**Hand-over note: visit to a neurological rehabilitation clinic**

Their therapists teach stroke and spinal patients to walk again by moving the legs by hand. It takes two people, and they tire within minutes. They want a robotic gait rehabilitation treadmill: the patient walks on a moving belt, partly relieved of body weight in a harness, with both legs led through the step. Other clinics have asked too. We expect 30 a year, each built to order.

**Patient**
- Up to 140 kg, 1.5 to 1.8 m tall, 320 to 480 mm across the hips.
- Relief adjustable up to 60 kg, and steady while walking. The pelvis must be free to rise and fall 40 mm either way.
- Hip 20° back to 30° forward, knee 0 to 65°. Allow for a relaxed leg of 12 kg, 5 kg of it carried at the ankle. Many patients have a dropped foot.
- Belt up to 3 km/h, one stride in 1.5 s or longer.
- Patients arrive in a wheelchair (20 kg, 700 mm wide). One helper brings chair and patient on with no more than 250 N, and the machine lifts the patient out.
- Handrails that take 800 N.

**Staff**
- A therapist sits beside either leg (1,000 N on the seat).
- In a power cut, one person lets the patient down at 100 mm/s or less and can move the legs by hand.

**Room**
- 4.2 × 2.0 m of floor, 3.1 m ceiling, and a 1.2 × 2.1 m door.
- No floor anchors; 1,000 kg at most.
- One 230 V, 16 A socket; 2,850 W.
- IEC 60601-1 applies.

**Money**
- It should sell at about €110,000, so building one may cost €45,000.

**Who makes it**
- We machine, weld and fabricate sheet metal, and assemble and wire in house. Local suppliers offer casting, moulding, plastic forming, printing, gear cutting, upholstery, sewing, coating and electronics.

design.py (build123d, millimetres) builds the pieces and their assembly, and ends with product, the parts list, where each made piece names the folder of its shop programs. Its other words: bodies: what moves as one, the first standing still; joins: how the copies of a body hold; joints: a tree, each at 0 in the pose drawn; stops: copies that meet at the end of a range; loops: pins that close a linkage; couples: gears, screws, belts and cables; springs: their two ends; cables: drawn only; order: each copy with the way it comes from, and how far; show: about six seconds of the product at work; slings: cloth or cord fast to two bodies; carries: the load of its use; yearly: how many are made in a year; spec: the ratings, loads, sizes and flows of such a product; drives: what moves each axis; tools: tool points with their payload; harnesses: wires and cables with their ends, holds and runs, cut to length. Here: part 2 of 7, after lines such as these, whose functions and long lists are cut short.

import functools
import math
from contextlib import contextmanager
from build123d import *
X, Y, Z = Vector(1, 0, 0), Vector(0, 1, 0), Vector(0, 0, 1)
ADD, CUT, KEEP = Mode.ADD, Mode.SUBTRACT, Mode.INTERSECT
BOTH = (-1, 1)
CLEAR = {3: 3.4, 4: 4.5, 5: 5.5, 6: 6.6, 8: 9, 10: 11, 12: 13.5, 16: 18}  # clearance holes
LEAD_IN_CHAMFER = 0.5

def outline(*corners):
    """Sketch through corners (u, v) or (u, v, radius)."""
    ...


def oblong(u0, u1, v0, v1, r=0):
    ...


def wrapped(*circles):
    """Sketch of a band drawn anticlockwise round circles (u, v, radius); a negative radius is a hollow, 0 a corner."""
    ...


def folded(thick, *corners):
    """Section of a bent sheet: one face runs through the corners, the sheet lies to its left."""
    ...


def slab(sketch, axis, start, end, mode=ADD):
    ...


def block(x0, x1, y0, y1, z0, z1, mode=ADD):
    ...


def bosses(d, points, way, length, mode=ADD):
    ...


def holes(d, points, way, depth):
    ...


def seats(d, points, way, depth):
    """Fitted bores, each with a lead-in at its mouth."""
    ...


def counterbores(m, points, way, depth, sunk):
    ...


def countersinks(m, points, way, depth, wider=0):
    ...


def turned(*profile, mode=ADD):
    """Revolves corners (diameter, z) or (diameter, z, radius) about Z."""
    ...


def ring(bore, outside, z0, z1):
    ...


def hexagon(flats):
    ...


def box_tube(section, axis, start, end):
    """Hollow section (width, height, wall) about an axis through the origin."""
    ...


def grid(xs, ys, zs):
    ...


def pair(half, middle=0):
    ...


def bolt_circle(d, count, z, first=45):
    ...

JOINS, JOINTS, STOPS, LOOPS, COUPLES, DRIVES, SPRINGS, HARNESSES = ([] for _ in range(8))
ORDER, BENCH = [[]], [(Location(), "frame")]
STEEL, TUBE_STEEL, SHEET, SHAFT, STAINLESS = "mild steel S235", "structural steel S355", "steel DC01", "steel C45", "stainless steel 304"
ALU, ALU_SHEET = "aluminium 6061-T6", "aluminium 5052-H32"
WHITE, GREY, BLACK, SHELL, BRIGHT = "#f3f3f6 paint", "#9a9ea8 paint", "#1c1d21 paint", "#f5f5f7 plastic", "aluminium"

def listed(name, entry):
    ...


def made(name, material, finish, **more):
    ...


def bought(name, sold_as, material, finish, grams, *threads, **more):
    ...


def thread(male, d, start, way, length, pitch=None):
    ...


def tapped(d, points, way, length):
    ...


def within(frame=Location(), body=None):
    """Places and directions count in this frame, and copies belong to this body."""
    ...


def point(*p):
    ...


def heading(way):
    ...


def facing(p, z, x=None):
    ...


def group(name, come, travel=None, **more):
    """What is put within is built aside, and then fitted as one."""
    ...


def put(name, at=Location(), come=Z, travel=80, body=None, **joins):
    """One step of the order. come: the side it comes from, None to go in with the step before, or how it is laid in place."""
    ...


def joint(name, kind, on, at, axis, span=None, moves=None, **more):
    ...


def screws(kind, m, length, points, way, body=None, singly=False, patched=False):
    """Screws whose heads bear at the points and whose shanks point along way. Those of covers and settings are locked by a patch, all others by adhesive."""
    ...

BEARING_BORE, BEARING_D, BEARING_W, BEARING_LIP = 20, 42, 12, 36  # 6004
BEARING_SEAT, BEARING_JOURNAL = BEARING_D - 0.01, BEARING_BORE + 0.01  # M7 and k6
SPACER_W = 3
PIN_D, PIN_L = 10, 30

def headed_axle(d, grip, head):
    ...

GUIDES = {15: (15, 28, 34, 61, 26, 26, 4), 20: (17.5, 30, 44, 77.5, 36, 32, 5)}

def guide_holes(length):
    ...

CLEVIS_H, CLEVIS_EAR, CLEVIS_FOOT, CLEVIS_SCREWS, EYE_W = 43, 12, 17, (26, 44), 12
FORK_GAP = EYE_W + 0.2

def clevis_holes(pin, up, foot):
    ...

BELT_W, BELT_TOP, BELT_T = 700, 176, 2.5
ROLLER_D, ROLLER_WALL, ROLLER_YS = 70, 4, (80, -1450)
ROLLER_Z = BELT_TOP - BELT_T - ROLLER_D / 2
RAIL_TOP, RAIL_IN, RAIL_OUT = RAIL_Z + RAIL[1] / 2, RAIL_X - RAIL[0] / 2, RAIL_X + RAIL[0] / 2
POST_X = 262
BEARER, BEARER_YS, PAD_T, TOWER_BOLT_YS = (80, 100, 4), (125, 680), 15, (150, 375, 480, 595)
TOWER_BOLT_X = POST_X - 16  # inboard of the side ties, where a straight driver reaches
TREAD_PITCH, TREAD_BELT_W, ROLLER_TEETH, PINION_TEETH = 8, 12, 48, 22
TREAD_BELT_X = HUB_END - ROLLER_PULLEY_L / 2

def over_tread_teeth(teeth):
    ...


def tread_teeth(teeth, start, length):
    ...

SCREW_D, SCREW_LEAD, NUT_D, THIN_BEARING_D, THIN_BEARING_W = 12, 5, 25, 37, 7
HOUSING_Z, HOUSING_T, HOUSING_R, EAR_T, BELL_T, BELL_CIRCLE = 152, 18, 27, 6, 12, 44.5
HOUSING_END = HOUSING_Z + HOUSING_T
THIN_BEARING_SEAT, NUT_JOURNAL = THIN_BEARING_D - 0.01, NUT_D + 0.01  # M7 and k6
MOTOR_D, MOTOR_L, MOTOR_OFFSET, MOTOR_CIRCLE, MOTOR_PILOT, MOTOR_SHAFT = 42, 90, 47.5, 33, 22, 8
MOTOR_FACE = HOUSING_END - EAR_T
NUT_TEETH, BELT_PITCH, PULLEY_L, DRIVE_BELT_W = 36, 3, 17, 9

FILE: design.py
MOTOR_TEETH, BELT_LENGTHS = {"Short": 24, "Long": 20}, {"Short": 186, "Long": 180}  # for 540 and 650 N at the screw
CELL_D, CELL_L, ROD_END_L, NEEDLE_D, GUIDE_TUBE_D = 25, 30, 45, 14, 24
SCREW_LENGTHS, TUBE_FLOOR = {"Short": 160, "Long": 295}, 17
# Just past each end of a joint's range the screw's tail meets a buffer in the tube, or its stop ring meets the nut.
BUFFER_LENGTHS, STOP_RING_D, STOP_RING_T = {"Short": 32, "Long": 3}, 13.5, 3
NUT_START, NUT_END = HOUSING_Z - 6, HOUSING_END + PULLEY_L + 3
SERVO = "brushless servo motor 48 V 200 W, 0.32 N m, 1 N m peak, 6000 rpm, with encoder"


def over_teeth(teeth):
    return teeth * BELT_PITCH / math.pi - 0.76


def motor_holes(z, y=0):
    return [(u, v + y, z) for u, v, _ in bolt_circle(MOTOR_CIRCLE, 4, 0)]


@made("Nut housing", ALU, BRIGHT)
def make_nut_housing():
    with BuildPart() as p:
        slab(wrapped((0, 0, HOUSING_R), (0, MOTOR_OFFSET, MOTOR_D / 2)), Z, HOUSING_T - EAR_T, HOUSING_T)
        bosses(2 * HOUSING_R - 1, [(0, 0, 0)], Z, HOUSING_T)
        holes(THIN_BEARING_D - 3, [(0, 0, 0)], Z, HOUSING_T)
        for z, way in ((0, Z), (HOUSING_T, -Z)):
            seats(THIN_BEARING_SEAT, [(0, 0, z)], way, THIN_BEARING_W)
        holes(4, bolt_circle(BELL_CIRCLE, 4, 0), Z, HOUSING_T)
        holes(MOTOR_PILOT + 1, [(0, MOTOR_OFFSET, 0)], Z, HOUSING_T)  # the motor shifts in its holes to tighten the belt
        holes(CLEAR[3] + 0.4, motor_holes(0, MOTOR_OFFSET), Z, HOUSING_T)
    return p.part


def guide_tube_blank():
    bell = HOUSING_Z - BELL_T
    with BuildPart() as p:
        turned((0, -12), (GUIDE_TUBE_D - 4, -12), (GUIDE_TUBE_D, -10), (GUIDE_TUBE_D, bell - 4), (GUIDE_TUBE_D + 8, bell), (2 * HOUSING_R - 2, bell), (2 * HOUSING_R - 2, HOUSING_Z),
               (35, HOUSING_Z), (35, NUT_START - 1), (SCREW_D + 2, NUT_START - 1), (SCREW_D + 2, TUBE_FLOOR), (0, TUBE_FLOOR))
    return p.part


@made("Guide tube", ALU, BRIGHT)
def make_guide_tube():
    with BuildPart() as p:
        add(guide_tube_blank())
        for x in (-EYE_W / 2 - 10, EYE_W / 2):
            block(x, x + 10, -20, 20, -20, 14, CUT)
        seats(NEEDLE_D, [(EYE_W / 2, 0, 0)], -X, EYE_W)
        holes(CLEAR[4], bolt_circle(BELL_CIRCLE, 4, HOUSING_Z), -Z, BELL_T)
    return p.part


@bought("Needle bearing", "sealed needle roller cup, bore 10, outside 14, 12 wide", "bearing steel", "bright steel", 5)
def make_needle_bearing():
    with BuildPart() as p:
        ring(PIN_D + 0.02, NEEDLE_D + 0.04, *pair(EYE_W / 2))
    return p.part


THIN_BEARING = "angular contact ball bearing 71805, 25 x 37 x 7"


@bought("Nut bearing inner ring", THIN_BEARING, "bearing steel", "bright steel", 8)
def make_nut_bearing_inner_ring():
    with BuildPart() as p:
        ring(NUT_D, 30, 0, THIN_BEARING_W)
    return p.part


@bought("Nut bearing outer ring", THIN_BEARING, "bearing steel", "bright steel", 13)
def make_nut_bearing_outer_ring():
    with BuildPart() as p:
        ring(30.1, THIN_BEARING_D, 0, THIN_BEARING_W)
    return p.part


def make_ball_nut():
    with BuildPart() as p:
        turned((SCREW_D + 0.1, NUT_START), (NUT_D, NUT_START), (NUT_D, HOUSING_Z), (NUT_JOURNAL, HOUSING_Z + LEAD_IN_CHAMFER),
               (NUT_JOURNAL, NUT_END - 3), (31, NUT_END - 3), (31, NUT_END), (SCREW_D + 0.1, NUT_END))
    return p.part


def make_ball_screw(length):
    """The shoulder of its M8 end lies on z = 0."""
    with BuildPart() as p:
        turned((0, -length), (STOP_RING_D - 2, -length), (STOP_RING_D, 1 - length), (STOP_RING_D, STOP_RING_T - length), (SCREW_D, STOP_RING_T - length), (SCREW_D, 0), (8, 0), (8, 10), (0, 10))
    return p.part


def make_end_buffer(length):
    with BuildPart() as p:
        turned((0, 0), (SCREW_D, 0), (SCREW_D + 2.1, 1), (SCREW_D + 2.1, length), (0, length))
    return p.part


for size, screw_length in SCREW_LENGTHS.items():
    unit = f"ball screw and driven nut with wipers {SCREW_D} x {SCREW_LEAD}, thread {screw_length} long, with stop ring, 6 kN"
    bought(f"{size} ball screw", unit, "bearing steel", "blackened steel", round(0.8 * screw_length), thread(True, 8, (0, 0, 0), Z, 10))(functools.partial(make_ball_screw, screw_length))
    bought(f"{size} ball screw nut", unit, "bearing steel", "bright steel", 125, thread(True, NUT_D, (0, 0, NUT_START), Z, 6, 1))(make_ball_nut)
    bought(f"{size} drive buffer", f"elastomer plug 14 x {BUFFER_LENGTHS[size]}, 90 Shore A", "rubber NBR", "black rubber", round(BUFFER_LENGTHS[size] / 5, 1))(functools.partial(make_end_buffer, BUFFER_LENGTHS[size]))


@bought("Bearing lock nut", "precision lock nut M25 x 1, 33 x 6", "steel", "blackened steel", 15, thread(False, NUT_D, (0, 0, 0), -Z, 6, 1))
def make_bearing_lock_nut():
    with BuildPart() as p:
        turned((NUT_D, -6), (33, -6), (33, -1), (29, 0), (NUT_D, 0))
        holes(4, bolt_circle(34, 4, 0), -Z, 6)
    return p.part


def toothed_pulley(teeth, bore, hub, start):
    d, teeth_from = over_teeth(teeth), PULLEY_L - DRIVE_BELT_W - 1.5
    with BuildPart() as p:
        turned((bore, start), (hub, start), (hub, teeth_from - 0.5), (d + 3, teeth_from - 0.5), (d + 3, teeth_from), (d, teeth_from),
               (d, PULLEY_L - 0.5), (d + 3, PULLEY_L - 0.5), (d + 3, PULLEY_L), (bore, PULLEY_L))
        holes(1.9, bolt_circle(d - 0.6, teeth, teeth_from), Z, DRIVE_BELT_W + 1)
    return p.part


@bought("Nut pulley", f"timing pulley HTD 3M, {NUT_TEETH} teeth, 9 mm belt, bore 25", "aluminium", BRIGHT, 14)
def make_nut_pulley():
    return toothed_pulley(NUT_TEETH, NUT_JOURNAL - 0.04, 29.5, 0)


PULLEY_SCREW_Z = 3


def make_motor_pulley(teeth):
    with BuildPart() as p:
        add(toothed_pulley(teeth, MOTOR_SHAFT, 17, 0.5))
        holes(3, [(0, 0, PULLEY_SCREW_Z)], X, 10)
    return p.part


def make_timing_belt(teeth):
    with BuildPart() as p:
        for back, mode in ((1.2, ADD), (0, CUT)):
            slab(wrapped((0, 0, over_teeth(NUT_TEETH) / 2 + back), (0, MOTOR_OFFSET, over_teeth(teeth) / 2 + back)), Z, 0, DRIVE_BELT_W, mode)
    return p.part


for size, motor_teeth in MOTOR_TEETH.items():
    bought(f"Motor pulley {motor_teeth}", f"flanged toothed pulley 3M, {motor_teeth} teeth, for 9 mm timing belt, short hub, bore 8", "aluminium", BRIGHT, motor_teeth - 11,
           thread(False, 3, (8.5, 0, PULLEY_SCREW_Z), -X, 4.5))(functools.partial(make_motor_pulley, motor_teeth))
    bought(f"Timing belt {BELT_LENGTHS[size]}", f"timing belt HTD 3M, 3 mm pitch, 9 wide, endless, {BELT_LENGTHS[size]} long", "rubber CR", "black rubber", 5)(functools.partial(make_timing_belt, motor_teeth))


GUARD_H, GUARD_WALL, GUARD_ROOM = NUT_END - HOUSING_END + 3, 2, 18.9


def guard_screws(z):
    return bolt_circle(BELL_CIRCLE, 4, z)[2:]


@made("Belt guard", "PA12", "black plastic")
def make_belt_guard():
    with BuildPart() as p:
        slab(wrapped((0, 0, HOUSING_R), (0, MOTOR_OFFSET, MOTOR_D / 2 + 0.5)), Z, 0, GUARD_H)
        slab(wrapped((0, 0, GUARD_ROOM), (0, MOTOR_OFFSET, GUARD_ROOM + 0.8)), Z, 0, GUARD_H - GUARD_WALL, CUT)
        holes(SCREW_D + 3, [(0, 0, 0)], Z, GUARD_H)
        holes(CLEAR[4], guard_screws(0), Z, GUARD_H)
    return p.part


MOTOR_SOCKETS = {"power": (-27, 0, -30), "encoder": (27, 0, -30)}


@bought("Servo motor", SERVO, "steel", "black paint", 470, *tapped(3, motor_holes(0), -Z, 6))
def make_servo_motor():
    with BuildPart() as p:
        turned((0, -MOTOR_L), (MOTOR_D - 2, -MOTOR_L, 2), (MOTOR_D - 2, 18 - MOTOR_L), (MOTOR_D, 18 - MOTOR_L), (MOTOR_D, 0), (MOTOR_PILOT, 0), (MOTOR_PILOT, 2),
               (MOTOR_SHAFT + 0.1, 2), (MOTOR_SHAFT + 0.1, -7.9), (25, -7.9), (25, -66.1), (0, -66.1))
        holes(3, motor_holes(0), -Z, 6)
        for x, y, z in MOTOR_SOCKETS.values():
            slab(oblong(*pair(7, x), *pair(6, y)), Z, z, z + 18)
    return p.part


@bought("Servo rotor", SERVO, "steel", "bright steel", 150)
def make_servo_rotor():
    with BuildPart() as p:
        turned((0, -66), (24, -66), (24, -8), (MOTOR_SHAFT, -8), (MOTOR_SHAFT, EAR_T + PULLEY_L), (0, EAR_T + PULLEY_L))
        block(MOTOR_SHAFT / 2 - 0.5, 10, -5, 5, EAR_T, 30, CUT)
    return p.part


@bought("Load cell", "in-line load cell 2 kN, 2 mV/V, M8 both ends", "stainless steel", "stainless steel", 70, thread(False, 8, (0, 0, 0), Z, 12), thread(False, 8, (0, 0, CELL_L), -Z, 12))
def make_load_cell():
    with BuildPart() as p:
        turned((0, 12), (8, 12), (8, 0), (16, 0), (CELL_D, 4), (CELL_D, CELL_L - 4), (16, CELL_L), (8, CELL_L), (8, CELL_L - 12), (0, CELL_L - 12))
    return p.part


ROD_END_D, ROD_END_CHEEK, ROD_END_NECK, ROD_END_STUD, ROD_END_RELIEF = 26, 18, 11.5, 11, (6.2, 2.5)


def rod_end_blank():
    (root, relief), tip = ROD_END_RELIEF, -ROD_END_L - ROD_END_STUD
    with BuildPart() as p:
        turned((0, tip), (6, tip), (8, tip + 1), (8, -ROD_END_L - relief), (root, -ROD_END_L - relief), (root, -ROD_END_L), (ROD_END_NECK, -ROD_END_L),
               (ROD_END_NECK, -14, 8), (ROD_END_D, -5, 10), (ROD_END_D, ROD_END_D / 2, 10), (0, ROD_END_D / 2))
    return p.part


@made("Rod end", SHAFT, "blackened steel")
def make_rod_end():
    """A rigid eye. Its needle bearing can't roll on the pin, and so holds the screw against the nut's 1.8 N m."""
    with BuildPart() as p:
        add(rod_end_blank())
        for s in BOTH:
            block(*pair(5, s * (EYE_W / 2 + 5)), -20, 20, -ROD_END_CHEEK, 20, CUT)
        seats(NEEDLE_D, [(EYE_W / 2, 0, 0)], -X, EYE_W)
    return p.part


UNITS = {}


def fit_screw_drive(name, size, upper, lower, across, parent, child, come, reach, guarded=False):
    """Builds one drive aside and swings it in between its two pins. reach: least and most distance between them."""
    length = (Vector(lower) - Vector(upper)).length
    case, rod, nut, rotor = (f"{name} {part}" for part in ("drive", "screw", "nut", "motor"))
    with group(case, come, 300), within(facing(upper, Vector(lower) - Vector(upper), across), case):
        housing = put("Nut housing", (0, 0, HOUSING_Z))
        # The nut's flange stands on a tube anvil while pulley and first bearing go on. A fork under the pulley presses that bearing into the housing by its outer ring.
        with group(nut, Z, 200):
            ball_nut = put(f"{size} ball screw nut", body=nut)
            screw = put(f"{size} ball screw", (0, 0, length - ROD_END_L - CELL_L), None, body=rod)
            wheel = put("Nut pulley", (0, 0, HOUSING_END), -Z, 200, nut, press=ball_nut)
            put("Nut bearing inner ring", (0, 0, HOUSING_END - THIN_BEARING_W), -Z, 200, nut, press=ball_nut)
            put("Nut bearing outer ring", (0, 0, HOUSING_END - THIN_BEARING_W), None, press=housing)
        # A sleeve presses the second bearing in by both its rings, with housing and flange on a stepped anvil.
        put("Nut bearing inner ring", (0, 0, HOUSING_Z), -Z, 160, nut, press=ball_nut)
        put("Nut bearing outer ring", (0, 0, HOUSING_Z), None, press=housing)
        put("Bearing lock nut", (0, 0, HOUSING_Z), -Z, 160, nut)
        with group(f"{name} tube", -Z, 160):
            tube = put("Guide tube")
            put(f"{size} drive buffer", (0, 0, TUBE_FLOOR), Z, 160, press=tube)
        screws("Cap", 4, 20, bolt_circle(BELL_CIRCLE, 4, HOUSING_Z - BELL_T), Z)
        put("Needle bearing", facing((0, 0, 0), X), X, 30, press=tube)
        with within(Pos(0, MOTOR_OFFSET, MOTOR_FACE)):
            motor = put("Servo motor", come=-Z, travel=40)
            shaft = put("Servo rotor", come=None, body=rotor)
            screws("Cap", 3, 10, motor_holes(EAR_T), -Z)
            pinion = put(f"Motor pulley {MOTOR_TEETH[size]}", (0, 0, EAR_T), Z, 30, rotor)
            screws("Set", 3, 5, [(MOTOR_SHAFT / 2 + 4.5, 0, EAR_T + PULLEY_SCREW_Z)], -X, rotor)
            sockets = {key: {"on": motor, "by": plug, "at": point(MOTOR_SOCKETS[key]), "out": heading(-Z), "row": heading(Y)} for key, plug in (("power", "Micro-Fit 2x2"), ("encoder", "Micro-Fit 2x3"))}
        belt = put(f"Timing belt {BELT_LENGTHS[size]}", (0, 0, HOUSING_END + PULLEY_L - DRIVE_BELT_W - 1), "wound")  # it is endless, and goes on with the motor's pulley
        if guarded:
            put("Belt guard", (0, 0, HOUSING_END), Z, 240)
            screws("Button", 4, 30, guard_screws(HOUSING_END + GUARD_H), -Z)
        cell = put("Load cell", (0, 0, length - ROD_END_L - CELL_L), Z, 20, rod)  # both its threads are drawn up to their shoulders with thread lock
        with group(f"{name} rod end", Z, 20), within(Pos(0, 0, length), rod):
            eye = put("Rod end")
            put("Needle bearing", facing((0, 0, 0), X), X, 30, press=eye)
        joint(case, "hinge", parent, (0, 0, 0), X)
        joint(rod, "slide", case, (0, 0, HOUSING_Z), Z, [round(end - length, 1) for end in reach])
        joint(nut, "hinge", case, (0, 0, HOUSING_Z), Z)
        joint(rotor, "hinge", case, (0, MOTOR_OFFSET, MOTOR_FACE), Z)
        LOOPS.append({"between": [rod, child], "at": point(0, 0, length), "axis": heading(X)})
        COUPLES.append({"follows": nut, "drive": rod, "ratio": -360 / SCREW_LEAD, "between": [ball_nut, screw], "unit": True})
        COUPLES.append({"follows": rotor, "drive": nut, "between": [pinion, wheel], "belt": belt})
        UNITS[name] = {**sockets, "by": [motor, shaft], "cell": cell, "frame": BENCH[-1][0], "cell at": length - ROD_END_L - CELL_L / 2}


# ---------------------------------------------------------------- tower: frame, belt motor, weight relief and pelvis lift
TOWER_HALF, TOWER_D, TOWER_R, CORE_HALF, PANEL_T = 430, 700, 110, 315, 2
PLINTH_SEAM, SHOULDER_SEAM, CAP_TOP, CHIN_Z = 345, 2235, 2380, 1995
HOOD_SEAM, NECK_SCREW_ZS, NECK_GAP = 2600, (2410, 2545), 10
NIP_GAP = 6  # the belt runs in under the tower's face, and can't draw a finger with it
SLOT_XS, BLIND_ZS = (165, 208), ((BELT_TOP + NIP_GAP, 930), (1640, CHIN_Z + 10))
SLOT_X = sum(SLOT_XS) / 2
PLATE_T, PANEL_BRACKET_T = 12, 6
FLOOR_Z, ROOF_Z = RAIL_TOP + PAD_T + PLATE_T, HOOD_SEAM - 25
ROOF_TOP = ROOF_Z + PLATE_T
POST, SIDE_TIE, FRONT_TIE, GUIDE_POST, JIB = (80, 60, 5), (40, 60, 3), (40, 40, 5), (60, 40, 5), (40, 80, 5)
POST_YS = (PANEL_T + POST[1] / 2, TOWER_D - PANEL_T - POST[1] / 2)
FRAME_HALF = POST_X + POST[0] / 2
SIDE_TIE_ZS, FRONT_TIE_ZS = (PLINTH_SEAM, 1400, SHOULDER_SEAM), (900, 1665, 1975)
STRIP_SCREW_ZS, BACK_SCREW_ZS, TOE_Z, TOE_SCREW_DX, CHIN_BRACKET_Z = (420, 770, 1180, 1585, 2300, 2520), (260, 825, 1390, 1955, 2520), 217, 17, 2065
CENTRE_SCREW_X, SIDE_SCREW_YS, SEAM_SCREW_DZ, SCREEN_ARM_YS = 145, (200, 500), 17, (310, 390)
MOUNT_X, MOUNT_SCREW_DX, MOUNT_SCREW_ZS, MOUNT_BAR, MOUNT_SEAT = 243, 20, (1776, 1826, 1876), (60, 10, 136), (68, 12, 256)  # screws, bars and seats
MOUNT_FACE = PANEL_T - MOUNT_SEAT[1]
PANEL_SCREW_ZS = (410, 870, 1330)
GUIDE_X, GUIDE_Y, LIFT_RAIL_L, LIFT_RAIL_Z = 150, 364, 820, 1120
LIFT_RAIL_W, RAIL_SEAT_W, RAIL_SEAT_T, RAIL_SHOULDER = 20, 30, 10, 2
GUIDE_POST_Y = GUIDE_Y + RAIL_SEAT_T
ROPE_Y, ROPE_D, SHEAVE_R, SHEAVE_W = -685, 8, 50, 26
SHEAVE_COLLAR = 2  # it stands out beyond each bearing, and centres the spacer
SHEAVE_GAP, SHEAVE_SEAT = SHEAVE_W + 2 * SPACER_W + 0.8, BEARING_D - 0.06
RELIEF_Y, RELIEF_ROD_X, SPRING_X, SHELF_ZS, SHELF_T, SLIDER_T = 470, 165, 112, (700, 2200), 12, 15
JIB_X, JIB_Z, JIB_YS = (SHEAVE_GAP + JIB[0]) / 2, ROOF_TOP + JIB[1] / 2, (-720, 450)
SHEAVE_YS = (ROPE_Y + SHEAVE_R, RELIEF_Y - 2 * SHEAVE_R)
HOOD_SCREW_YS, CHIN_SCREW_Y, KEEPER_REACH, KEEPER_T = (-560, -100, 300), -660, 26, 5
DRUM_D, DRUM_HALF, WINCH_X, WINCH_SHAFT, WINCH_PILOT, WINCH_CIRCLE = 80, 40, 42, 22, 50, 76
DRUM_FLANGE_D = 120  # the whole rope lies in one layer, and the flanges keep a slack or crossed turn on the drum
DRUM_END, KNOT_ROOM = 46, 24  # the flange that the rope is made fast on, and the room beside it
DRUM_BRACKET_X = -DRUM_END - KNOT_ROOM
WINCH_FOOT_XS = (DRUM_BRACKET_X - 10, WINCH_X + 10)
WINCH_Y, WINCH_Z, WINCH_FOOT_YS = RELIEF_Y + SHEAVE_R + (DRUM_D + ROPE_D) / 2, ROOF_TOP + 62, (-45, 0, 45)
BRAKE_LEVER_AT, RELEASE_AT, RELEASE_DEEP = (245, WINCH_Y, WINCH_Z - 30), (TOWER_HALF, 150, 1550), 40
BELT_MOTOR_AT, BELT_MOTOR_FEET = (305, 260, FLOOR_Z + 55), grid((-200, -90), pair(62), -55)
TRANSFORMER_AT, TRANSFORMER_FEET = (-120, 150, FLOOR_Z), grid(pair(85), pair(85), 0)
CARRIAGE_Y, CARRIAGE_T, CARRIAGE_ZS, LIFT_BLOCK_ZS = GUIDE_Y - GUIDES[20][1] - 12, 12, (895, 1435), (1010, 1330)
ACTUATOR_SHUT, ACTUATOR_STROKE, LIFT_OUT, PRELOAD_OUT = 500, 300, 230, 100
LIFT_FOOT, PRELOAD_FOOT = (0, CARRIAGE_Y + CARRIAGE_T + CLEVIS_H, FLOOR_Z + CLEVIS_H), (0, RELIEF_Y, FLOOR_Z + CLEVIS_H)
LIFT_HEAD, PRELOAD_HEAD = Vector(LIFT_FOOT) + Z * (ACTUATOR_SHUT + LIFT_OUT), Vector(PRELOAD_FOOT) + Z * (ACTUATOR_SHUT + PRELOAD_OUT)
SPRING_D, SPRING_WIRE, SPRING_COILS, SPRING_FREE, SPRING_L, EYE_H, RELIEF_TRAVEL = 56, 6, 52, 415, 655, 40, 35
ANCHOR_Z = PRELOAD_HEAD.Z + CLEVIS_H
YOKE_Z = ANCHOR_Z + SLIDER_T + 2 * EYE_H + SPRING_L
BLOCK_H, ROD_CLAMP_YS, ROD_CLAMP_T = 75, pair(24), 8
BLOCK_HALF, BLOCK_WINDOW_HALF, BLOCK_WINDOW_R, BLOCK_FORK_ROOT, BLOCK_PIN_Z = 24, 58, 5.5, 72, 88  # from the moving pulley's axle
FLOOR_POSTS = {"floor": (-282, 300, FLOOR_Z), "outer": (-215, 353, FLOOR_Z), "inner": (-95, 322, FLOOR_Z)}
TIE_TOP = SIDE_TIE_ZS[1] + SIDE_TIE[1] / 2
EARTH_STUDS = {"earth": (-288, 420, FLOOR_Z), "panel earth": (-288, 190, FLOOR_Z), "Inlet plinth": (-282, 540, FLOOR_Z), "Plinth": (282, 540, FLOOR_Z), "Centre panel": (60, 130, FLOOR_Z),
               "Back panel": (-130, 570, FLOOR_Z), "Control side panel": (-282, 570, TIE_TOP), "Side panel": (282, 570, TIE_TOP)}
ROOF_TIE, JIB_TIE_YS = (90, 280, ROOF_TOP), (40, -210, -460)
GUIDE_POST_TIES, SHELF_TIE, WINCH_SOCKET_XS = {"crossing": 2040, "riser": ROOF_Z - 105}, (-90, 72, 0), (125, 170)
# The relief drive stands between the rope's two falls, in line with pulley and springs, so that it doesn't cock the yoke's ball bushes.
TRIM_TOP, TRIM_FOOT = (0, RELIEF_Y, SHELF_ZS[1] - CLEVIS_H), (0, RELIEF_Y, YOKE_Z + SLIDER_T + BLOCK_H + BLOCK_PIN_Z)


def post_holes(m, dxs, zs):
    """Holes in the wall that carries the panels."""
    holes(m, grid(dxs, -POST[1] / 2, zs), Y, POST[2])


def corner_post():
    box_tube(POST, Z, FLOOR_Z, ROOF_Z)
    holes(4, grid(-POST[0] / 2, 0, NECK_SCREW_ZS), X, POST[0])


@made("Front post", STEEL, WHITE)
def make_front_post():
    with BuildPart() as p:
        corner_post()
        post_holes(5, 0, STRIP_SCREW_ZS + pair(12, CHIN_BRACKET_Z))
        post_holes(5, pair(TOE_SCREW_DX), TOE_Z)
        holes(5, grid(-POST[0] / 2, 0, PANEL_SCREW_ZS), X, POST[2])
    return p.part


def mount_bar(size, d):
    with BuildPart() as p:
        slab(oblong(*pair(size[0] / 2), *pair(size[2] / 2, MOUNT_SCREW_ZS[1]), 4), Y, 0, size[1])
        holes(d, grid(pair(MOUNT_SCREW_DX), 0, MOUNT_SCREW_ZS), Y, size[1])
    return p.part


@made("Mount seat", STEEL, WHITE)
def make_mount_seat():
    """Welded on the post, it stands through the front strip: the handrail is screwed to it on bare steel, in two rows."""
    return mount_bar(MOUNT_SEAT, 8)


@made("Mount bar", STEEL, WHITE)
def make_mount_bar():
    """It spreads the screws' pull over the wall of the handrail's mount."""
    return mount_bar(MOUNT_BAR, CLEAR[8])


@made("Rear post", STEEL, WHITE)
def make_rear_post():
    with BuildPart() as p:
        corner_post()
        post_holes(5, 0, BACK_SCREW_ZS)
        holes(5, grid(POST[0] / 2, 0, PANEL_SCREW_ZS), -X, POST[2])
    return p.part


@made("Guide post", STEEL, WHITE)
def make_guide_post():
    with BuildPart() as p:
        box_tube(GUIDE_POST, Z, FLOOR_Z, ROOF_Z)
        holes(5, grid(0, -GUIDE_POST[1] / 2, list(GUIDE_POST_TIES.values())), Y, GUIDE_POST[2])
    return p.part


@made("Rail seat", STEEL, WHITE)
def make_rail_seat():
    """Both are milled and tapped in one clamping after the tower is welded, and left bare; the rail lies on z = 0, against the shoulder."""
    with BuildPart() as p:
        block(*pair(LIFT_RAIL_L / 2), *pair(RAIL_SEAT_W / 2), -RAIL_SEAT_T, RAIL_SHOULDER)
        block(*pair(LIFT_RAIL_L / 2), -RAIL_SEAT_W, LIFT_RAIL_W / 2, 0, RAIL_SHOULDER, CUT)
        holes(5, grid(guide_holes(LIFT_RAIL_L), 0, 0), -Z, RAIL_SEAT_T)
    return p.part


@made("Side tie", STEEL, WHITE)
def make_side_tie():
    with BuildPart() as p:
        box_tube(SIDE_TIE, Y, POST_YS[0] + POST[1] / 2, POST_YS[1] - POST[1] / 2)
    return p.part


@made("Front tie", STEEL, WHITE)
def make_front_tie():
    with BuildPart() as p:
        box_tube(FRONT_TIE, X, *pair(POST_X - POST[0] / 2))
        holes(5, grid(pair(CENTRE_SCREW_X) + pair(SLOT_X), -FRONT_TIE[0] / 2, 0), Y, FRONT_TIE[2])
    return p.part


def frame_plate():
    slab(oblong(-FRAME_HALF, FRAME_HALF, PANEL_T, TOWER_D - PANEL_T, 8), Z, -PLATE_T, 0)


def flat(points, at=(0, 0, 0)):
    """The points' places in plan, on z = 0."""
    return [(Vector(p).X + at[0], Vector(p).Y + at[1], 0) for p in points]


@made("Tower foot plate", STEEL, WHITE)
def make_tower_foot_plate():
    with BuildPart() as p:
        frame_plate()
        holes(CLEAR[12], grid(pair(TOWER_BOLT_X), TOWER_BOLT_YS, 0), -Z, PLATE_T)
        holes(8, flat(BELT_MOTOR_FEET, BELT_MOTOR_AT) + flat(TRANSFORMER_FEET, TRANSFORMER_AT), -Z, PLATE_T)
        holes(6, flat(clevis_holes(LIFT_FOOT, Z, -Y) + clevis_holes(PRELOAD_FOOT, Z, Y)), -Z, PLATE_T)
        holes(5, grid(pair(CENTRE_SCREW_X) + pair(SLOT_X), PANEL_T, -PLATE_T / 2), Y, 13)
        holes(5, flat(FLOOR_POSTS.values()), -Z, PLATE_T)
    return p.part


@made("Tower roof plate", STEEL, WHITE)
def make_tower_roof_plate():
    with BuildPart() as p:
        frame_plate()
        slab(oblong(-12, 12, RELIEF_Y - SHEAVE_R - 110, RELIEF_Y - SHEAVE_R + 15, 8), Z, -PLATE_T, 0, CUT)
        slab(oblong(-16, 16, *pair(45, SHEAVE_YS[1]), 4), Z, -PLATE_T, 0, CUT)
        slab(oblong(*pair(DRUM_HALF - 2), *pair(12, RELIEF_Y + SHEAVE_R), 8), Z, -PLATE_T, 0, CUT)
        for x in pair(190):
            slab(oblong(*pair(60, x), 230, 480, 25), Z, -PLATE_T, 0, CUT)
        holes(CLEAR[8], grid(WINCH_FOOT_XS, [WINCH_Y + y for y in WINCH_FOOT_YS], 0), -Z, PLATE_T)
        holes(5, flat([ROOF_TIE]), -Z, PLATE_T)
        holes(16, flat([BRAKE_LEVER_AT]), -Z, PLATE_T)
    return p.part


@made("Jib tube", STEEL, WHITE)
def make_jib_tube():
    with BuildPart() as p:
        box_tube(JIB, Y, *JIB_YS)
        holes(BEARING_BORE + 0.1, grid(-JIB[0] / 2, SHEAVE_YS, 0), X, JIB[0])
        holes(5, grid(0, HOOD_SCREW_YS + JIB_TIE_YS + SHEAVE_YS, JIB[1] / 2), -Z, JIB[2])
        holes(5, [(-JIB[0] / 2, SHEAVE_YS[0] + KEEPER_REACH, 0)], X, JIB[2])
    return p.part


@made("Panel bracket", STEEL, WHITE)
def make_panel_bracket():
    face = TOWER_HALF - PANEL_T
    with BuildPart() as p:
        slab(folded(PANEL_BRACKET_T, (FRAME_HALF, -200), (face, -200, 14), (face, 200, 14), (FRAME_HALF, 200)), Z, -26, 26)
        holes(5, grid(face, [y - TOWER_D / 2 for y in SIDE_SCREW_YS], pair(SEAM_SCREW_DZ)), -X, PANEL_BRACKET_T)
        holes(6, grid(face, [y - TOWER_D / 2 for y in SCREEN_ARM_YS], pair(SEAM_SCREW_DZ)), -X, PANEL_BRACKET_T)
    return p.part


SHELF_OUTLINE = (-200, 200, GUIDE_POST_Y + GUIDE_POST[1] - RELIEF_Y, 85, 5)
ROPE_NOTCH_R = 10


@made("Relief shelf", STEEL, WHITE)
def make_relief_shelf():
    """The guide rods stand on it; the preload actuator passes through its slot."""
    with BuildPart() as p:
        slab(oblong(*SHELF_OUTLINE), Z, 0, SHELF_T)
        slab(oblong(-25, 25, -25, 120, 25), Z, 0, SHELF_T, CUT)
        holes(CLEAR[8], grid(pair(RELIEF_ROD_X), 0, 0), Z, SHELF_T)
    return p.part

@made("Drive shelf", STEEL, WHITE)
def make_drive_shelf():
    """The relief drive and the guide rods' clamps hang under it; both falls of the rope pass through open notches."""
    with BuildPart() as p:
        slab(oblong(*SHELF_OUTLINE), Z, 0, SHELF_T)
        slab(oblong(-25, 25, SHEAVE_R - 25, 120, 25), Z, 0, SHELF_T, CUT)
        slab(oblong(*pair(ROPE_NOTCH_R), -120, ROPE_NOTCH_R - SHEAVE_R, ROPE_NOTCH_R), Z, 0, SHELF_T, CUT)
        holes(6, grid(CLEVIS_SCREWS, 0, 0) + grid(pair(RELIEF_ROD_X), ROD_CLAMP_YS, 0), Z, SHELF_T)
        holes(5, [SHELF_TIE], Z, SHELF_T)
    return p.part


# 16.6 N m x 48 / 22 gives 35 N m at the roller, and 600 rpm give 3.6 km/h, but not both at once: the controller's 5.2 A cover 32 N m at 3.3 km/h. The toothed belt pulls 520 N at the rated 32 N m and 1050 N at the peak.
# Without power the spring brake holds the running belt with 1250 N, and stops it from full speed within 0.1 m.
BELT_MOTOR = "DC gear motor 180 V 1.1 kW, planetary 5:1, 16.6 N m, 600 rpm, with 4 N m spring brake 24 V, slotted foot, encoder and suppression"
BELT_MOTOR_SHAFT, BELT_MOTOR_L, GEARHEAD_D, GEARHEAD_L, PINION_HUB_L = 22, 250, 90, 38, 14
PINION_X = TREAD_BELT_X - TREAD_BELT_W / 2 - 2 - PINION_HUB_L - BELT_MOTOR_AT[0]
PINION_L, PINION_KEY_TOP = PINION_HUB_L + TREAD_BELT_W + 4, BELT_MOTOR_SHAFT / 2 + 2.5
BELT_TAKE_UP, SADDLE_HALF, JACK_L, JACK_H, LUG_T = 6, 30, 75, 11, 15
LUG_AT = Vector(BELT_MOTOR_AT[0] - 145, BELT_MOTOR_AT[1] - 84, FLOOR_Z)


@bought("Belt motor", BELT_MOTOR, "steel", "black paint", 9400)
def make_belt_motor():
    base = BELT_MOTOR_FEET[0][2]
    with BuildPart() as p:
        bosses(100, [(0, 0, 0)], -X, BELT_MOTOR_L - 25)
        bosses(70, [(0, 0, 0)], -X, BELT_MOTOR_L)
        bosses(GEARHEAD_D, [(0, 0, 0)], X, GEARHEAD_L)
        slab(oblong(-215, -75, -76, 76, 8), Z, base, base + 5)
        block(-215, -75, *pair(SADDLE_HALF), base, -30)
        holes(BELT_MOTOR_SHAFT + 0.1, [(GEARHEAD_L, 0, 0)], -X, GEARHEAD_L + 30)
        holes(63, [(-24.9, 0, 0)], -X, 170.2)
        for x, y, z in BELT_MOTOR_FEET:
            slab(wrapped(*[(x, end, CLEAR[8] / 2) for end in pair(BELT_TAKE_UP, y)]), Z, z, z + 5, CUT)
    return p.part


@bought("Belt motor rotor", BELT_MOTOR, "steel", "bright steel", 3600)
def make_belt_motor_rotor():
    with BuildPart() as p:
        bosses(62, [(-25, 0, 0)], -X, 170)
        bosses(BELT_MOTOR_SHAFT - 0.02, [(-25, 0, 0)], X, 25 + PINION_X + PINION_L)
        block(PINION_X + 2, PINION_X + PINION_L - 2, -2.98, 2.98, 0, PINION_KEY_TOP)  # parallel key DIN 6885 6 x 6
    return p.part


@bought("Belt motor pulley", f"flanged timing pulley 8M, {PINION_TEETH} teeth, for {TREAD_BELT_W} mm belt, bore {BELT_MOTOR_SHAFT} with keyway", "steel", "blackened steel", 360,
        thread(False, 6, (22, 0, PINION_HUB_L / 2), -X, 8))
def make_belt_motor_pulley():
    d, start, end = over_tread_teeth(PINION_TEETH), PINION_HUB_L + 1, PINION_L - 1
    with BuildPart() as p:
        turned((BELT_MOTOR_SHAFT, 0), (44, 0), (44, PINION_HUB_L), (d + 6, PINION_HUB_L), (d + 6, start), (d, start), (d, end), (d + 6, end), (d + 6, PINION_L), (BELT_MOTOR_SHAFT, PINION_L))
        tread_teeth(PINION_TEETH, start, end - start)
        block(0, PINION_KEY_TOP + 0.3, -3, 3, 0, PINION_L, CUT)
        holes(6, [(0, 0, PINION_HUB_L / 2)], X, 25)
    return p.part


@made("Tension lug", STEEL, WHITE)
def make_tension_lug():
    with BuildPart() as p:
        slab(outline((-20, 0), (20, 0), (20, JACK_H + 13, 8), (-20, JACK_H + 13, 8)), Y, -LUG_T, 0)
        holes(8, [(0, 0, JACK_H)], -Y, LUG_T)
    return p.part


JACK_SCREW = f"Hexagon bolt M8x{JACK_L}, nylon patch"


@listed(JACK_SCREW, {"bought": f"ISO4017 M8x{JACK_L}"})
def make_jack_screw():
    """Threaded up to its head, it pushes the belt motor along its slots."""
    with BuildPart() as p:
        slab(hexagon(13), Z, 0, 5.3)
        turned((0, 0), (13, 0), (15.2, 0.8), (15.2, 4.5), (13, 5.3), (0, 5.3), mode=KEEP)
        turned((0, -JACK_L), (6.8, -JACK_L), (8, 0.6 - JACK_L), (8, 0), (0, 0))
    return p.part


@bought("Drive belt", f"timing belt 8M with carbon cord, 8 mm pitch, {TREAD_BELT_W} wide, endless, 720 long, 1300 N working pull", "rubber CR", "black rubber", 40)
def make_drive_belt():
    with BuildPart() as p:
        for back, mode in ((2.4, ADD), (0, CUT)):
            wheels = (ROLLER_YS[0], ROLLER_Z, over_tread_teeth(ROLLER_TEETH) / 2 + back), (*BELT_MOTOR_AT[1:], over_tread_teeth(PINION_TEETH) / 2 + back)
            slab(wrapped(*wheels), X, *pair(TREAD_BELT_W / 2, TREAD_BELT_X), mode)
    return p.part


ACTUATOR = "electric linear actuator 24 V, 6000 N, 5 mm/s, stroke 300, self-locking lead screw, with potentiometer and end switches"
ACTUATOR_SOCKET = (-46, 0, 160)


def actuator_eye(way):
    slab(wrapped((0, 0, 11), (0, 16 * way, 9)), X, *pair(EYE_W / 2))
    holes(PIN_D + 0.1, [(-EYE_W, 0, 0)], X, 2 * EYE_W)


@bought("Linear actuator", ACTUATOR, "aluminium", BRIGHT, 1650)
def make_linear_actuator():
    with BuildPart() as p:
        slab(oblong(-72, 26, -26, 26, 20), Z, 16, 62)
        bosses(38, [(0, 0, 16)], Z, ACTUATOR_SHUT - 46)
        bosses(46, [ACTUATOR_SOCKET], -Z, 100)
        actuator_eye(1)
        holes(25.1, [(0, 0, 80)], Z, ACTUATOR_SHUT)
        holes(30.1, [(0, 0, 80)], Z, ACTUATOR_STROKE + 30)
    return p.part


@bought("Linear actuator rod", ACTUATOR, "stainless steel", "chrome", 830)
def make_linear_actuator_rod():
    end = 80 - ACTUATOR_SHUT
    with BuildPart() as p:
        turned((0, end), (30, end), (30, end + 30), (25, end + 30), (25, -16), (0, -16))
        actuator_eye(-1)
    return p.part


# The rods stand on the lower shelf and end short of the upper one, in clamps that take up what welding leaves out of true.
RELIEF_ROD_L = SHELF_ZS[1] - SHELF_ZS[0] - SHELF_T - 5


@bought("Guide rod", f"hardened and ground shaft 20 h6 x {RELIEF_ROD_L}, ends tapped M8", "hardened shaft steel", "chrome", 3640, thread(False, 8, (0, 0, 0), Z, 20), thread(False, 8, (0, 0, RELIEF_ROD_L), -Z, 20))
def make_guide_rod():
    with BuildPart() as p:
        bosses(20, [(0, 0, 0)], Z, RELIEF_ROD_L)
        holes(8, grid(0, 0, (0, RELIEF_ROD_L - 20)), Z, 20)
    return p.part


@bought("Rod clamp", "flanged shaft support 20, slit, with its M5 clamp screw, holes 48 apart", "aluminium", BRIGHT, 45)
def make_rod_clamp():  # its screw is left out
    with BuildPart() as p:
        slab(wrapped((18, 0, 0), (0, ROD_CLAMP_YS[1], 7), (-18, 0, 0), (0, ROD_CLAMP_YS[0], 7)), Z, -ROD_CLAMP_T, 0)
        bosses(37, [(0, 0, 0)], -Z, 20)
        holes(20, [(0, 0, 0)], -Z, 20)
        holes(7, grid(0, ROD_CLAMP_YS, 0), -Z, ROD_CLAMP_T)
        block(0, 25, -0.8, 0.8, -20, 0, CUT)
    return p.part


BUSH_D, BUSH_L, BUSH_CIRCLE, BUSH_FLANGE, STOP_COLLAR_W, BUMPER_T = 32, 80, 43, 8, 15, 10


@bought("Linear ball bush", "flanged linear ball bush 20 x 32 x 80, long", "bearing steel", "bright steel", 260)
def make_linear_ball_bush():
    with BuildPart() as p:
        bosses(BUSH_D, [(0, 0, BUSH_FLANGE)], -Z, BUSH_L)
        slab(oblong(-21, 21, -21, 21, 5), Z, 0, BUSH_FLANGE)
        holes(20.04, [(0, 0, BUSH_FLANGE)], -Z, BUSH_L)
        holes(CLEAR[5], bolt_circle(BUSH_CIRCLE, 4, 0), Z, BUSH_FLANGE)
    return p.part


@bought("Stop collar", "slit clamp collar 20 x 40 x 15, with its M6 screw, holds 7 kN", "steel", "blackened steel", 105)
def make_stop_collar():  # its screw is left out
    with BuildPart() as p:
        ring(20, 40, 0, STOP_COLLAR_W)
        block(-0.8, 0.8, 0, 25, 0, STOP_COLLAR_W, CUT)
    return p.part


@bought("Bumper ring", "bumper ring 20 x 32 x 10, 90 Shore A", "rubber NBR", "black rubber", 6)
def make_bumper_ring():
    with BuildPart() as p:
        ring(20, BUSH_D, 0, BUMPER_T)
    return p.part


BLOCK_SCREW_YS = pair(13)


@made("Spring plate", ALU, BRIGHT)
def make_spring_plate():
    """One pattern serves as the springs' anchor below and as the pulley's yoke above."""
    with BuildPart() as p:
        slab(outline((-195, -30, 10), (195, -30, 10), (195, 30, 10), (80, 58, 20), (-80, 58, 20), (-195, 30, 10)), Z, 0, SLIDER_T)
        for x in pair(RELIEF_ROD_X):
            holes(BUSH_D + 0.3, [(x, 0, 0)], Z, SLIDER_T)
            holes(5, flat(bolt_circle(BUSH_CIRCLE, 4, 0), (x, 0)), Z, SLIDER_T)
        holes(8, grid(pair(SPRING_X), 0, 0), Z, SLIDER_T)
        holes(6, grid(0, CLEVIS_SCREWS, 0), Z, SLIDER_T)
        holes(CLEAR[8], grid(0, BLOCK_SCREW_YS, 0), Z, SLIDER_T)
    return p.part


@bought("Eye bolt", "eye bolt M8, eye 31 inside", "steel", "zinc steel", 60, thread(True, 8, (0, 0, 0), -Z, 13))
def make_eye_bolt():
    with BuildPart() as p:
        turned((0, -13), (8, -13), (8, 0), (20, 0), (17, 6), (0, 6))
        with Locations(facing((0, 0, EYE_H + SPRING_WIRE / 2 - 15.5), X)):
            Torus(20, 4.5)
    return p.part


@made("Relief spring", "spring steel", "zinc steel")
def make_relief_spring():
    with BuildPart() as p:
        ring(SPRING_D - 2 * SPRING_WIRE, SPRING_D, 0, SPRING_L)
    return p.part


@made("Pulley block", ALU, BRIGHT)
def make_pulley_block():
    """It closes round the pulley, and ends in a fork for the relief drive's eye."""
    top = BLOCK_PIN_Z + CLEVIS_EAR
    with BuildPart() as p:
        block(*pair(BLOCK_GRIP / 2), *pair(BLOCK_HALF), -BLOCK_H, BLOCK_HALF)
        slab(oblong(*pair(BLOCK_GRIP / 2), -BLOCK_H, top, BLOCK_HALF), Y, *pair(PIN_L / 2))
        slab(oblong(*pair(SHEAVE_GAP / 2), *pair(BLOCK_WINDOW_HALF), BLOCK_WINDOW_R), Y, *pair(BLOCK_HALF), CUT)
        block(*pair(BLOCK_GRIP), *pair(FORK_GAP / 2), BLOCK_FORK_ROOT, top, CUT)
        holes(BEARING_BORE + 0.1, [(-40, 0, 0)], X, 80)
        seats(PIN_D, [(0, PIN_L / 2, BLOCK_PIN_Z)], -Y, PIN_L)
        holes(8, grid(0, BLOCK_SCREW_YS, -BLOCK_H), Z, BLOCK_H - BLOCK_WINDOW_HALF)
    return p.part


@made("Rope pulley", "acetal (POM)", "white plastic")
def make_rope_pulley():
    """Its bearings are shut in between the middle lip and the spacers."""
    face, root, rim, seat = SHEAVE_W / 2 + SHEAVE_COLLAR, 2 * SHEAVE_R - ROPE_D, 2 * SHEAVE_R + ROPE_D, SHEAVE_W / 2 - BEARING_W
    half = [(root, 5, 5), (rim, 5), (rim, face), (SHEAVE_SEAT + 1, face), (SHEAVE_SEAT, face - 0.5), (SHEAVE_SEAT, seat), (BEARING_LIP, seat)]
    with BuildPart() as p:
        turned(*half, *[(d, -z, *r) for d, z, *r in half[::-1]])
    return p.part


@made("Pulley spacer", STAINLESS, "stainless steel")
def make_pulley_spacer():
    """Its rim lies in the pulley's bore, which keeps it in line until the axle comes."""
    with BuildPart() as p:
        turned((BEARING_BORE + 0.2, 0), (26, 0), (26, 0.5), (BEARING_D - 1, 0.5), (BEARING_D - 1, SPACER_W), (BEARING_BORE + 0.2, SPACER_W))
    return p.part


JIB_GRIP, BLOCK_GRIP = SHEAVE_GAP + 2 * JIB[0], SHEAVE_GAP + 24


@made("Jib axle", SHAFT, "bright steel")
def make_jib_axle():
    return headed_axle(BEARING_BORE, JIB_GRIP, 5)


@made("Block axle", SHAFT, "bright steel")
def make_block_axle():
    return headed_axle(BEARING_BORE, BLOCK_GRIP, 5)


@bought("Load pin", "load measuring pin 20, 5 kN, with keeper plate and amplifier, 24 V, M8 socket", "stainless steel", "stainless steel", 420)
def make_load_pin():
    """The keeper's screw holds it turned toward the rope's pull."""
    with BuildPart() as p:
        add(headed_axle(BEARING_BORE, JIB_GRIP, 30))
        slab(wrapped((0, 0, 12), (0, -KEEPER_REACH, 7)), Z, -KEEPER_T, 0)
        holes(CLEAR[5], [(0, -KEEPER_REACH, 0)], -Z, KEEPER_T)
    return p.part


WINCH = "planetary gear motor 48 V 200 W, 200:1, 90 N m, 14 rpm, with multi-turn absolute encoder and 1.3 N m spring brake, released by cable; rear shaft end"
WINCH_L, WINCH_SHAFT_L, DRUM_SCREW_X, JOURNAL_IN = 205, 70, 14, 26
# With the spring brake pulled open, 140 kg turn the motor with 0.3 N m at most. The governor takes that at 3600 rpm: the patient sinks at 83 mm/s.
GOVERNOR_D, GOVERNOR_L, GOVERNOR_FLANGE = 48, 26, 5
GOVERNOR_SCREWS = grid(WINCH_L, pair(22), pair(22))
# The rope's tail comes out through the flange, is knotted there and ends under a clamp. Three dead turns leave 230 N of 1500 at the tail; the clamp alone holds 1400.
ROPE_TAIL_X, ROPE_HOLE_Y, ROPE_CLAMP_Y, ROPE_CLAMP, ROPE_SQUEEZED = 30, 33.5, -20, (34, 24, 10), 4.5
ROPE_CLAMP_SCREW_XS = pair(10)


def winch_holes(x):
    return [(x, u, v) for u, v, _ in bolt_circle(WINCH_CIRCLE, 4, 0)]


def winch_cheek():
    foot = ROOF_TOP - WINCH_Z
    slab(outline((-60, foot), (60, foot), (48, 48, 25), (-48, 48, 25)), X, 0, 20)
    holes(8, grid(10, WINCH_FOOT_YS, foot), Z, 19)


@made("Winch bracket", ALU, BRIGHT)
def make_winch_bracket():
    with BuildPart() as p:
        winch_cheek()
        holes(WINCH_PILOT, [(0, 0, 0)], X, 20)
        counterbores(8, winch_holes(0), X, 20, 9)
    return p.part


@made("Drum bracket", ALU, BRIGHT)
def make_drum_bracket():
    """It carries the drum's far end; a key reaches the rope clamp's screws through it."""
    with BuildPart() as p:
        winch_cheek()
        holes(7, grid(0, ROPE_CLAMP_Y, [ROPE_TAIL_X + x for x in ROPE_CLAMP_SCREW_XS]), X, 20)
        holes(BEARING_LIP, [(0, 0, 0)], X, 20)
        seats(BEARING_SEAT, [(0, 0, 0)], X, BEARING_W)
    return p.part


@made("Drum journal", SHAFT, "bright steel")
def make_drum_journal():
    """It is pressed into the drum below z = 0."""
    shank, collar, end = WINCH_SHAFT + 0.05, KNOT_ROOM, KNOT_ROOM + BEARING_W + 1
    with BuildPart() as p:
        turned((0, -JOURNAL_IN), (shank - 2, -JOURNAL_IN), (shank, 1 - JOURNAL_IN), (shank, 0), (26, 0), (26, collar), (BEARING_JOURNAL, collar), (BEARING_JOURNAL, end - 1), (BEARING_BORE - 2, end), (0, end))
    return p.part


@bought("Lowering governor", "centrifugal brake 48, flange mounted, free below 3000 rpm, 0.3 N m at 3600 rpm, 0.8 N m at 4400 rpm", "steel", "zinc steel", 280)
def make_lowering_governor():
    """Its shoes run on the motor's rear shaft end, inside this drum."""
    with BuildPart() as p:
        slab(oblong(-30, 30, -30, 30, 8), X, WINCH_L, WINCH_L + GOVERNOR_FLANGE)
        bosses(GOVERNOR_D, [(WINCH_L, 0, 0)], X, GOVERNOR_L)
        holes(30.05, [(WINCH_L, 0, 0)], X, 3)
        holes(CLEAR[4], GOVERNOR_SCREWS, X, GOVERNOR_FLANGE)
    return p.part


@bought("Winch gear motor", WINCH, "steel", "black paint", 4600, *tapped(8, winch_holes(0), X, 16), *tapped(4, GOVERNOR_SCREWS, -X, 9))
def make_winch_gear_motor():
    with BuildPart() as p:
        bosses(90, [(0, 0, 0)], X, 95)
        bosses(WINCH_PILOT - 0.05, [(0, 0, 0)], -X, 4)
        slab(oblong(-30, 30, -30, 30, 8), X, 95, WINCH_L)
        holes(8, winch_holes(0), X, 16)
        bosses(30, [(WINCH_L, 0, 0)], X, 2.5)
        holes(4, GOVERNOR_SCREWS, -X, 9)
        holes(WINCH_SHAFT + 0.1, [(-4, 0, 0)], X, 30)
        holes(50.1, [(19.9, 0, 0)], X, 40.2)
    return p.part


@bought("Winch output shaft", WINCH, "steel", "bright steel", 700)
def make_winch_output_shaft():
    with BuildPart() as p:
        bosses(50, [(20, 0, 0)], X, 40)
        bosses(WINCH_SHAFT - 0.02, [(20, 0, 0)], -X, 20 + WINCH_SHAFT_L)
        block(1 - WINCH_SHAFT_L, -26, -2.98, 2.98, 0, WINCH_SHAFT / 2 + 2.5)  # parallel key DIN 6885 6 x 6
    return p.part


def winch_drum_blank():
    inner = DRUM_HALF - 6
    with BuildPart() as p:
        turned((WINCH_SHAFT, -DRUM_END), (DRUM_FLANGE_D, -DRUM_END), (DRUM_FLANGE_D, -inner), (DRUM_D, -inner), (DRUM_D, inner),
               (DRUM_FLANGE_D, inner), (DRUM_FLANGE_D, DRUM_HALF), (WINCH_SHAFT, DRUM_HALF))
    return p.part


@made("Winch drum", ALU, BRIGHT)
def make_winch_drum():
    flange = DRUM_END - DRUM_HALF + 6
    with BuildPart() as p:
        add(winch_drum_blank())
        block(0, WINCH_SHAFT / 2 + 2.8, -3, 3, -DRUM_END, DRUM_HALF, CUT)
        holes(8, [(0, 0, DRUM_SCREW_X)], -X, DRUM_D)
        with Locations(facing((ROPE_TAIL_X, ROPE_HOLE_Y, -DRUM_END), -Z)):
            CounterSinkHole((ROPE_D + 1) / 2, 7, flange, 90)
        holes(6, grid([ROPE_TAIL_X + x for x in ROPE_CLAMP_SCREW_XS], ROPE_CLAMP_Y, -DRUM_END), Z, 16)
    return p.part


@made("Rope clamp", ALU, BRIGHT)
def make_rope_clamp():
    """It seats on the flange at z = 0, with the rope squeezed in its groove."""
    w, length, high = ROPE_CLAMP
    with BuildPart() as p:
        slab(oblong(*pair(w / 2), *pair(length / 2), 9), Z, -high, 0)
        block(*pair(ROPE_D / 2), -length, length, -ROPE_SQUEEZED, 0, CUT)
        holes(CLEAR[6], grid(ROPE_CLAMP_SCREW_XS, 0, 0), -Z, high)
    return p.part


FAIRLEAD_D, FAIRLEAD_T, FAIRLEAD_SPIGOT, FAIRLEAD_THROAT, FAIRLEAD_FLARE, FAIRLEAD_SCREW_XS = 48, 10, (22, 12), 14, 40, pair(18)
BRIDGE_T, KEEPER_SHEET, KEEPER_GAP = 15, 2, 2


@made("Jib bridge", STEEL, WHITE)
def make_jib_bridge():
    """Welded under both tubes, it carries the fairlead and the chin; the rope falls through the origin."""
    notch, slot = FAIRLEAD_SPIGOT[0] / 2 + 0.25, SHEAVE_GAP / 2 + 1
    with BuildPart() as p:
        slab(outline((-50, -30, 6), (50, -30, 6), (50, 40, 6), (slot, 40, 3), (slot, 10, 2), (notch, 10, 2), (notch, -notch, notch), (-notch, -notch, notch),
                     (-notch, 10, 2), (-slot, 10, 2), (-slot, 40, 3), (-50, 40, 6)), Z, -BRIDGE_T, 0)
        holes(4, grid(FAIRLEAD_SCREW_XS, 0, 0), -Z, BRIDGE_T)
        holes(5, grid(pair(JIB_X), CHIN_SCREW_Y - ROPE_Y, 0), -Z, BRIDGE_T)
    return p.part


def fairlead_blank():
    (spigot, high), mouth = FAIRLEAD_SPIGOT, FAIRLEAD_THROAT + 8
    with BuildPart() as p:
        turned((mouth, -FAIRLEAD_T, 2), (FAIRLEAD_D - 1, -FAIRLEAD_T), (FAIRLEAD_D, 0.5 - FAIRLEAD_T), (FAIRLEAD_D, 0), (spigot, 0), (spigot, high - 0.5), (spigot - 1, high),
               (FAIRLEAD_THROAT, high, 2), (FAIRLEAD_THROAT, 1, FAIRLEAD_FLARE))
    return p.part


@made("Fairlead", STAINLESS, "stainless steel")
def make_fairlead():
    """The rope hangs free in it to 3.5 degrees off plumb; from there to 20 it slides on the polished flare."""
    with BuildPart() as p:
        add(fairlead_blank())
        countersinks(4, grid(FAIRLEAD_SCREW_XS, 0, -FAIRLEAD_T), Z, FAIRLEAD_T)
    return p.part


@made("Rope keeper", STAINLESS, "stainless steel")
def make_rope_keeper():
    """It spans a pulley of the jib so closely that a slack rope can't leave the groove."""
    top, wall, foot, r = SHEAVE_R + ROPE_D / 2 + KEEPER_GAP - JIB[1] / 2, SHEAVE_GAP / 2 + 4, JIB_X + 8, KEEPER_SHEET
    with BuildPart() as p:
        slab(folded(KEEPER_SHEET, (-foot, 0), (-wall, 0, 2 * r), (-wall, top, r), (wall, top, r), (wall, 0, 2 * r), (foot, 0)), Y, -15, 15)
        holes(CLEAR[5], grid(pair(JIB_X), 0, 0), Z, KEEPER_SHEET)
    return p.part


@bought("Earth stud", "earthing weld stud M5 x 12 with flange 12, steel 4.8, copper plated", STEEL, "copper plated steel", 2.4, thread(True, 5, (0, 0, 2), Z, 10))
def make_earth_stud():
    with BuildPart() as p:
        turned((0, 0), (12, 0), (12, 1), (5, 1), (5, 12), (0, 12))
    return p.part


@bought("Earth nut", "hexagon nut M5 with captive toothed lock washer", "steel", "zinc steel", 1.5, thread(False, 5, (0, 0, 1), Z, 4.7))
def make_earth_nut():
    with BuildPart() as p:
        slab(hexagon(8), Z, 1, 5.7)
        bosses(9.5, [(0, 0, 0)], Z, 1)
        holes(5, [(0, 0, 0)], Z, 6)
    return p.part


def earth_stud(at, way, on):
    stud = put("Earth stud", facing(at, way), way, 15, weld=on)
    put("Earth nut", facing(Vector(at) + way * 2, way), way, 15)
    return stud


def fit_tower_frame():
    with group("tower frame", Z, 100):
        foot = put("Tower foot plate", (0, 0, FLOOR_Z))
        put("Tension lug", LUG_AT, weld=foot)
        front = put("Front post", grid(pair(POST_X), POST_YS[0], 0), weld=foot)
        put("Mount seat", grid(pair(MOUNT_X), MOUNT_FACE, 0), -Y, weld=front)
        rear = put("Rear post", [Pos(x, POST_YS[1], 0) * Rot(0, 0, 180) for x in pair(POST_X)], weld=foot)
        guides = tuple(put("Guide post", grid(pair(GUIDE_X), GUIDE_POST_Y + GUIDE_POST[1] / 2, 0), weld=foot))
        put("Rail seat", [facing((x, GUIDE_Y, LIFT_RAIL_Z), -Y, Z) for x in pair(GUIDE_X)], -Y, weld=list(guides))
        for shelf, z in zip(("Relief shelf", "Drive shelf"), SHELF_ZS):
            put(shelf, (0, RELIEF_Y, z), Y, weld=guides)
        put("Front tie", grid(0, PANEL_T + FRONT_TIE[0] / 2, FRONT_TIE_ZS), -Y, weld=tuple(front))
        for s, posts in zip(BOTH, zip(front, rear)):
            ties = put("Side tie", grid(s * (FRAME_HALF - SIDE_TIE[0] / 2), 0, SIDE_TIE_ZS), X * s, weld=posts)
            put("Panel bracket", [Pos(0, TOWER_D / 2, z) * Rot(0, 0, 90 - 90 * s) for z in SIDE_TIE_ZS], X * s, weld=ties)
        put("Cable rail", (-FRAME_HALF, TOWER_D / 2, 0), weld="Side tie-2")
        roof = put("Tower roof plate", (0, 0, ROOF_TOP), weld=(*front, *rear, *guides))
        jib = put("Jib tube", grid(pair(JIB_X), 0, JIB_Z), weld=roof)
        put("Jib bridge", (0, ROPE_Y, ROOF_TOP), -Z, weld=tuple(jib))
        UNITS["earth"] = {key: earth_stud(at, Z, foot if at[2] == FLOOR_Z else f"Side tie-{2 if at[0] < 0 else 5}") for key, at in EARTH_STUDS.items()}
    screws("Cap", 12, 25, grid(pair(TOWER_BOLT_X), TOWER_BOLT_YS, FLOOR_Z), -Z, singly=True)
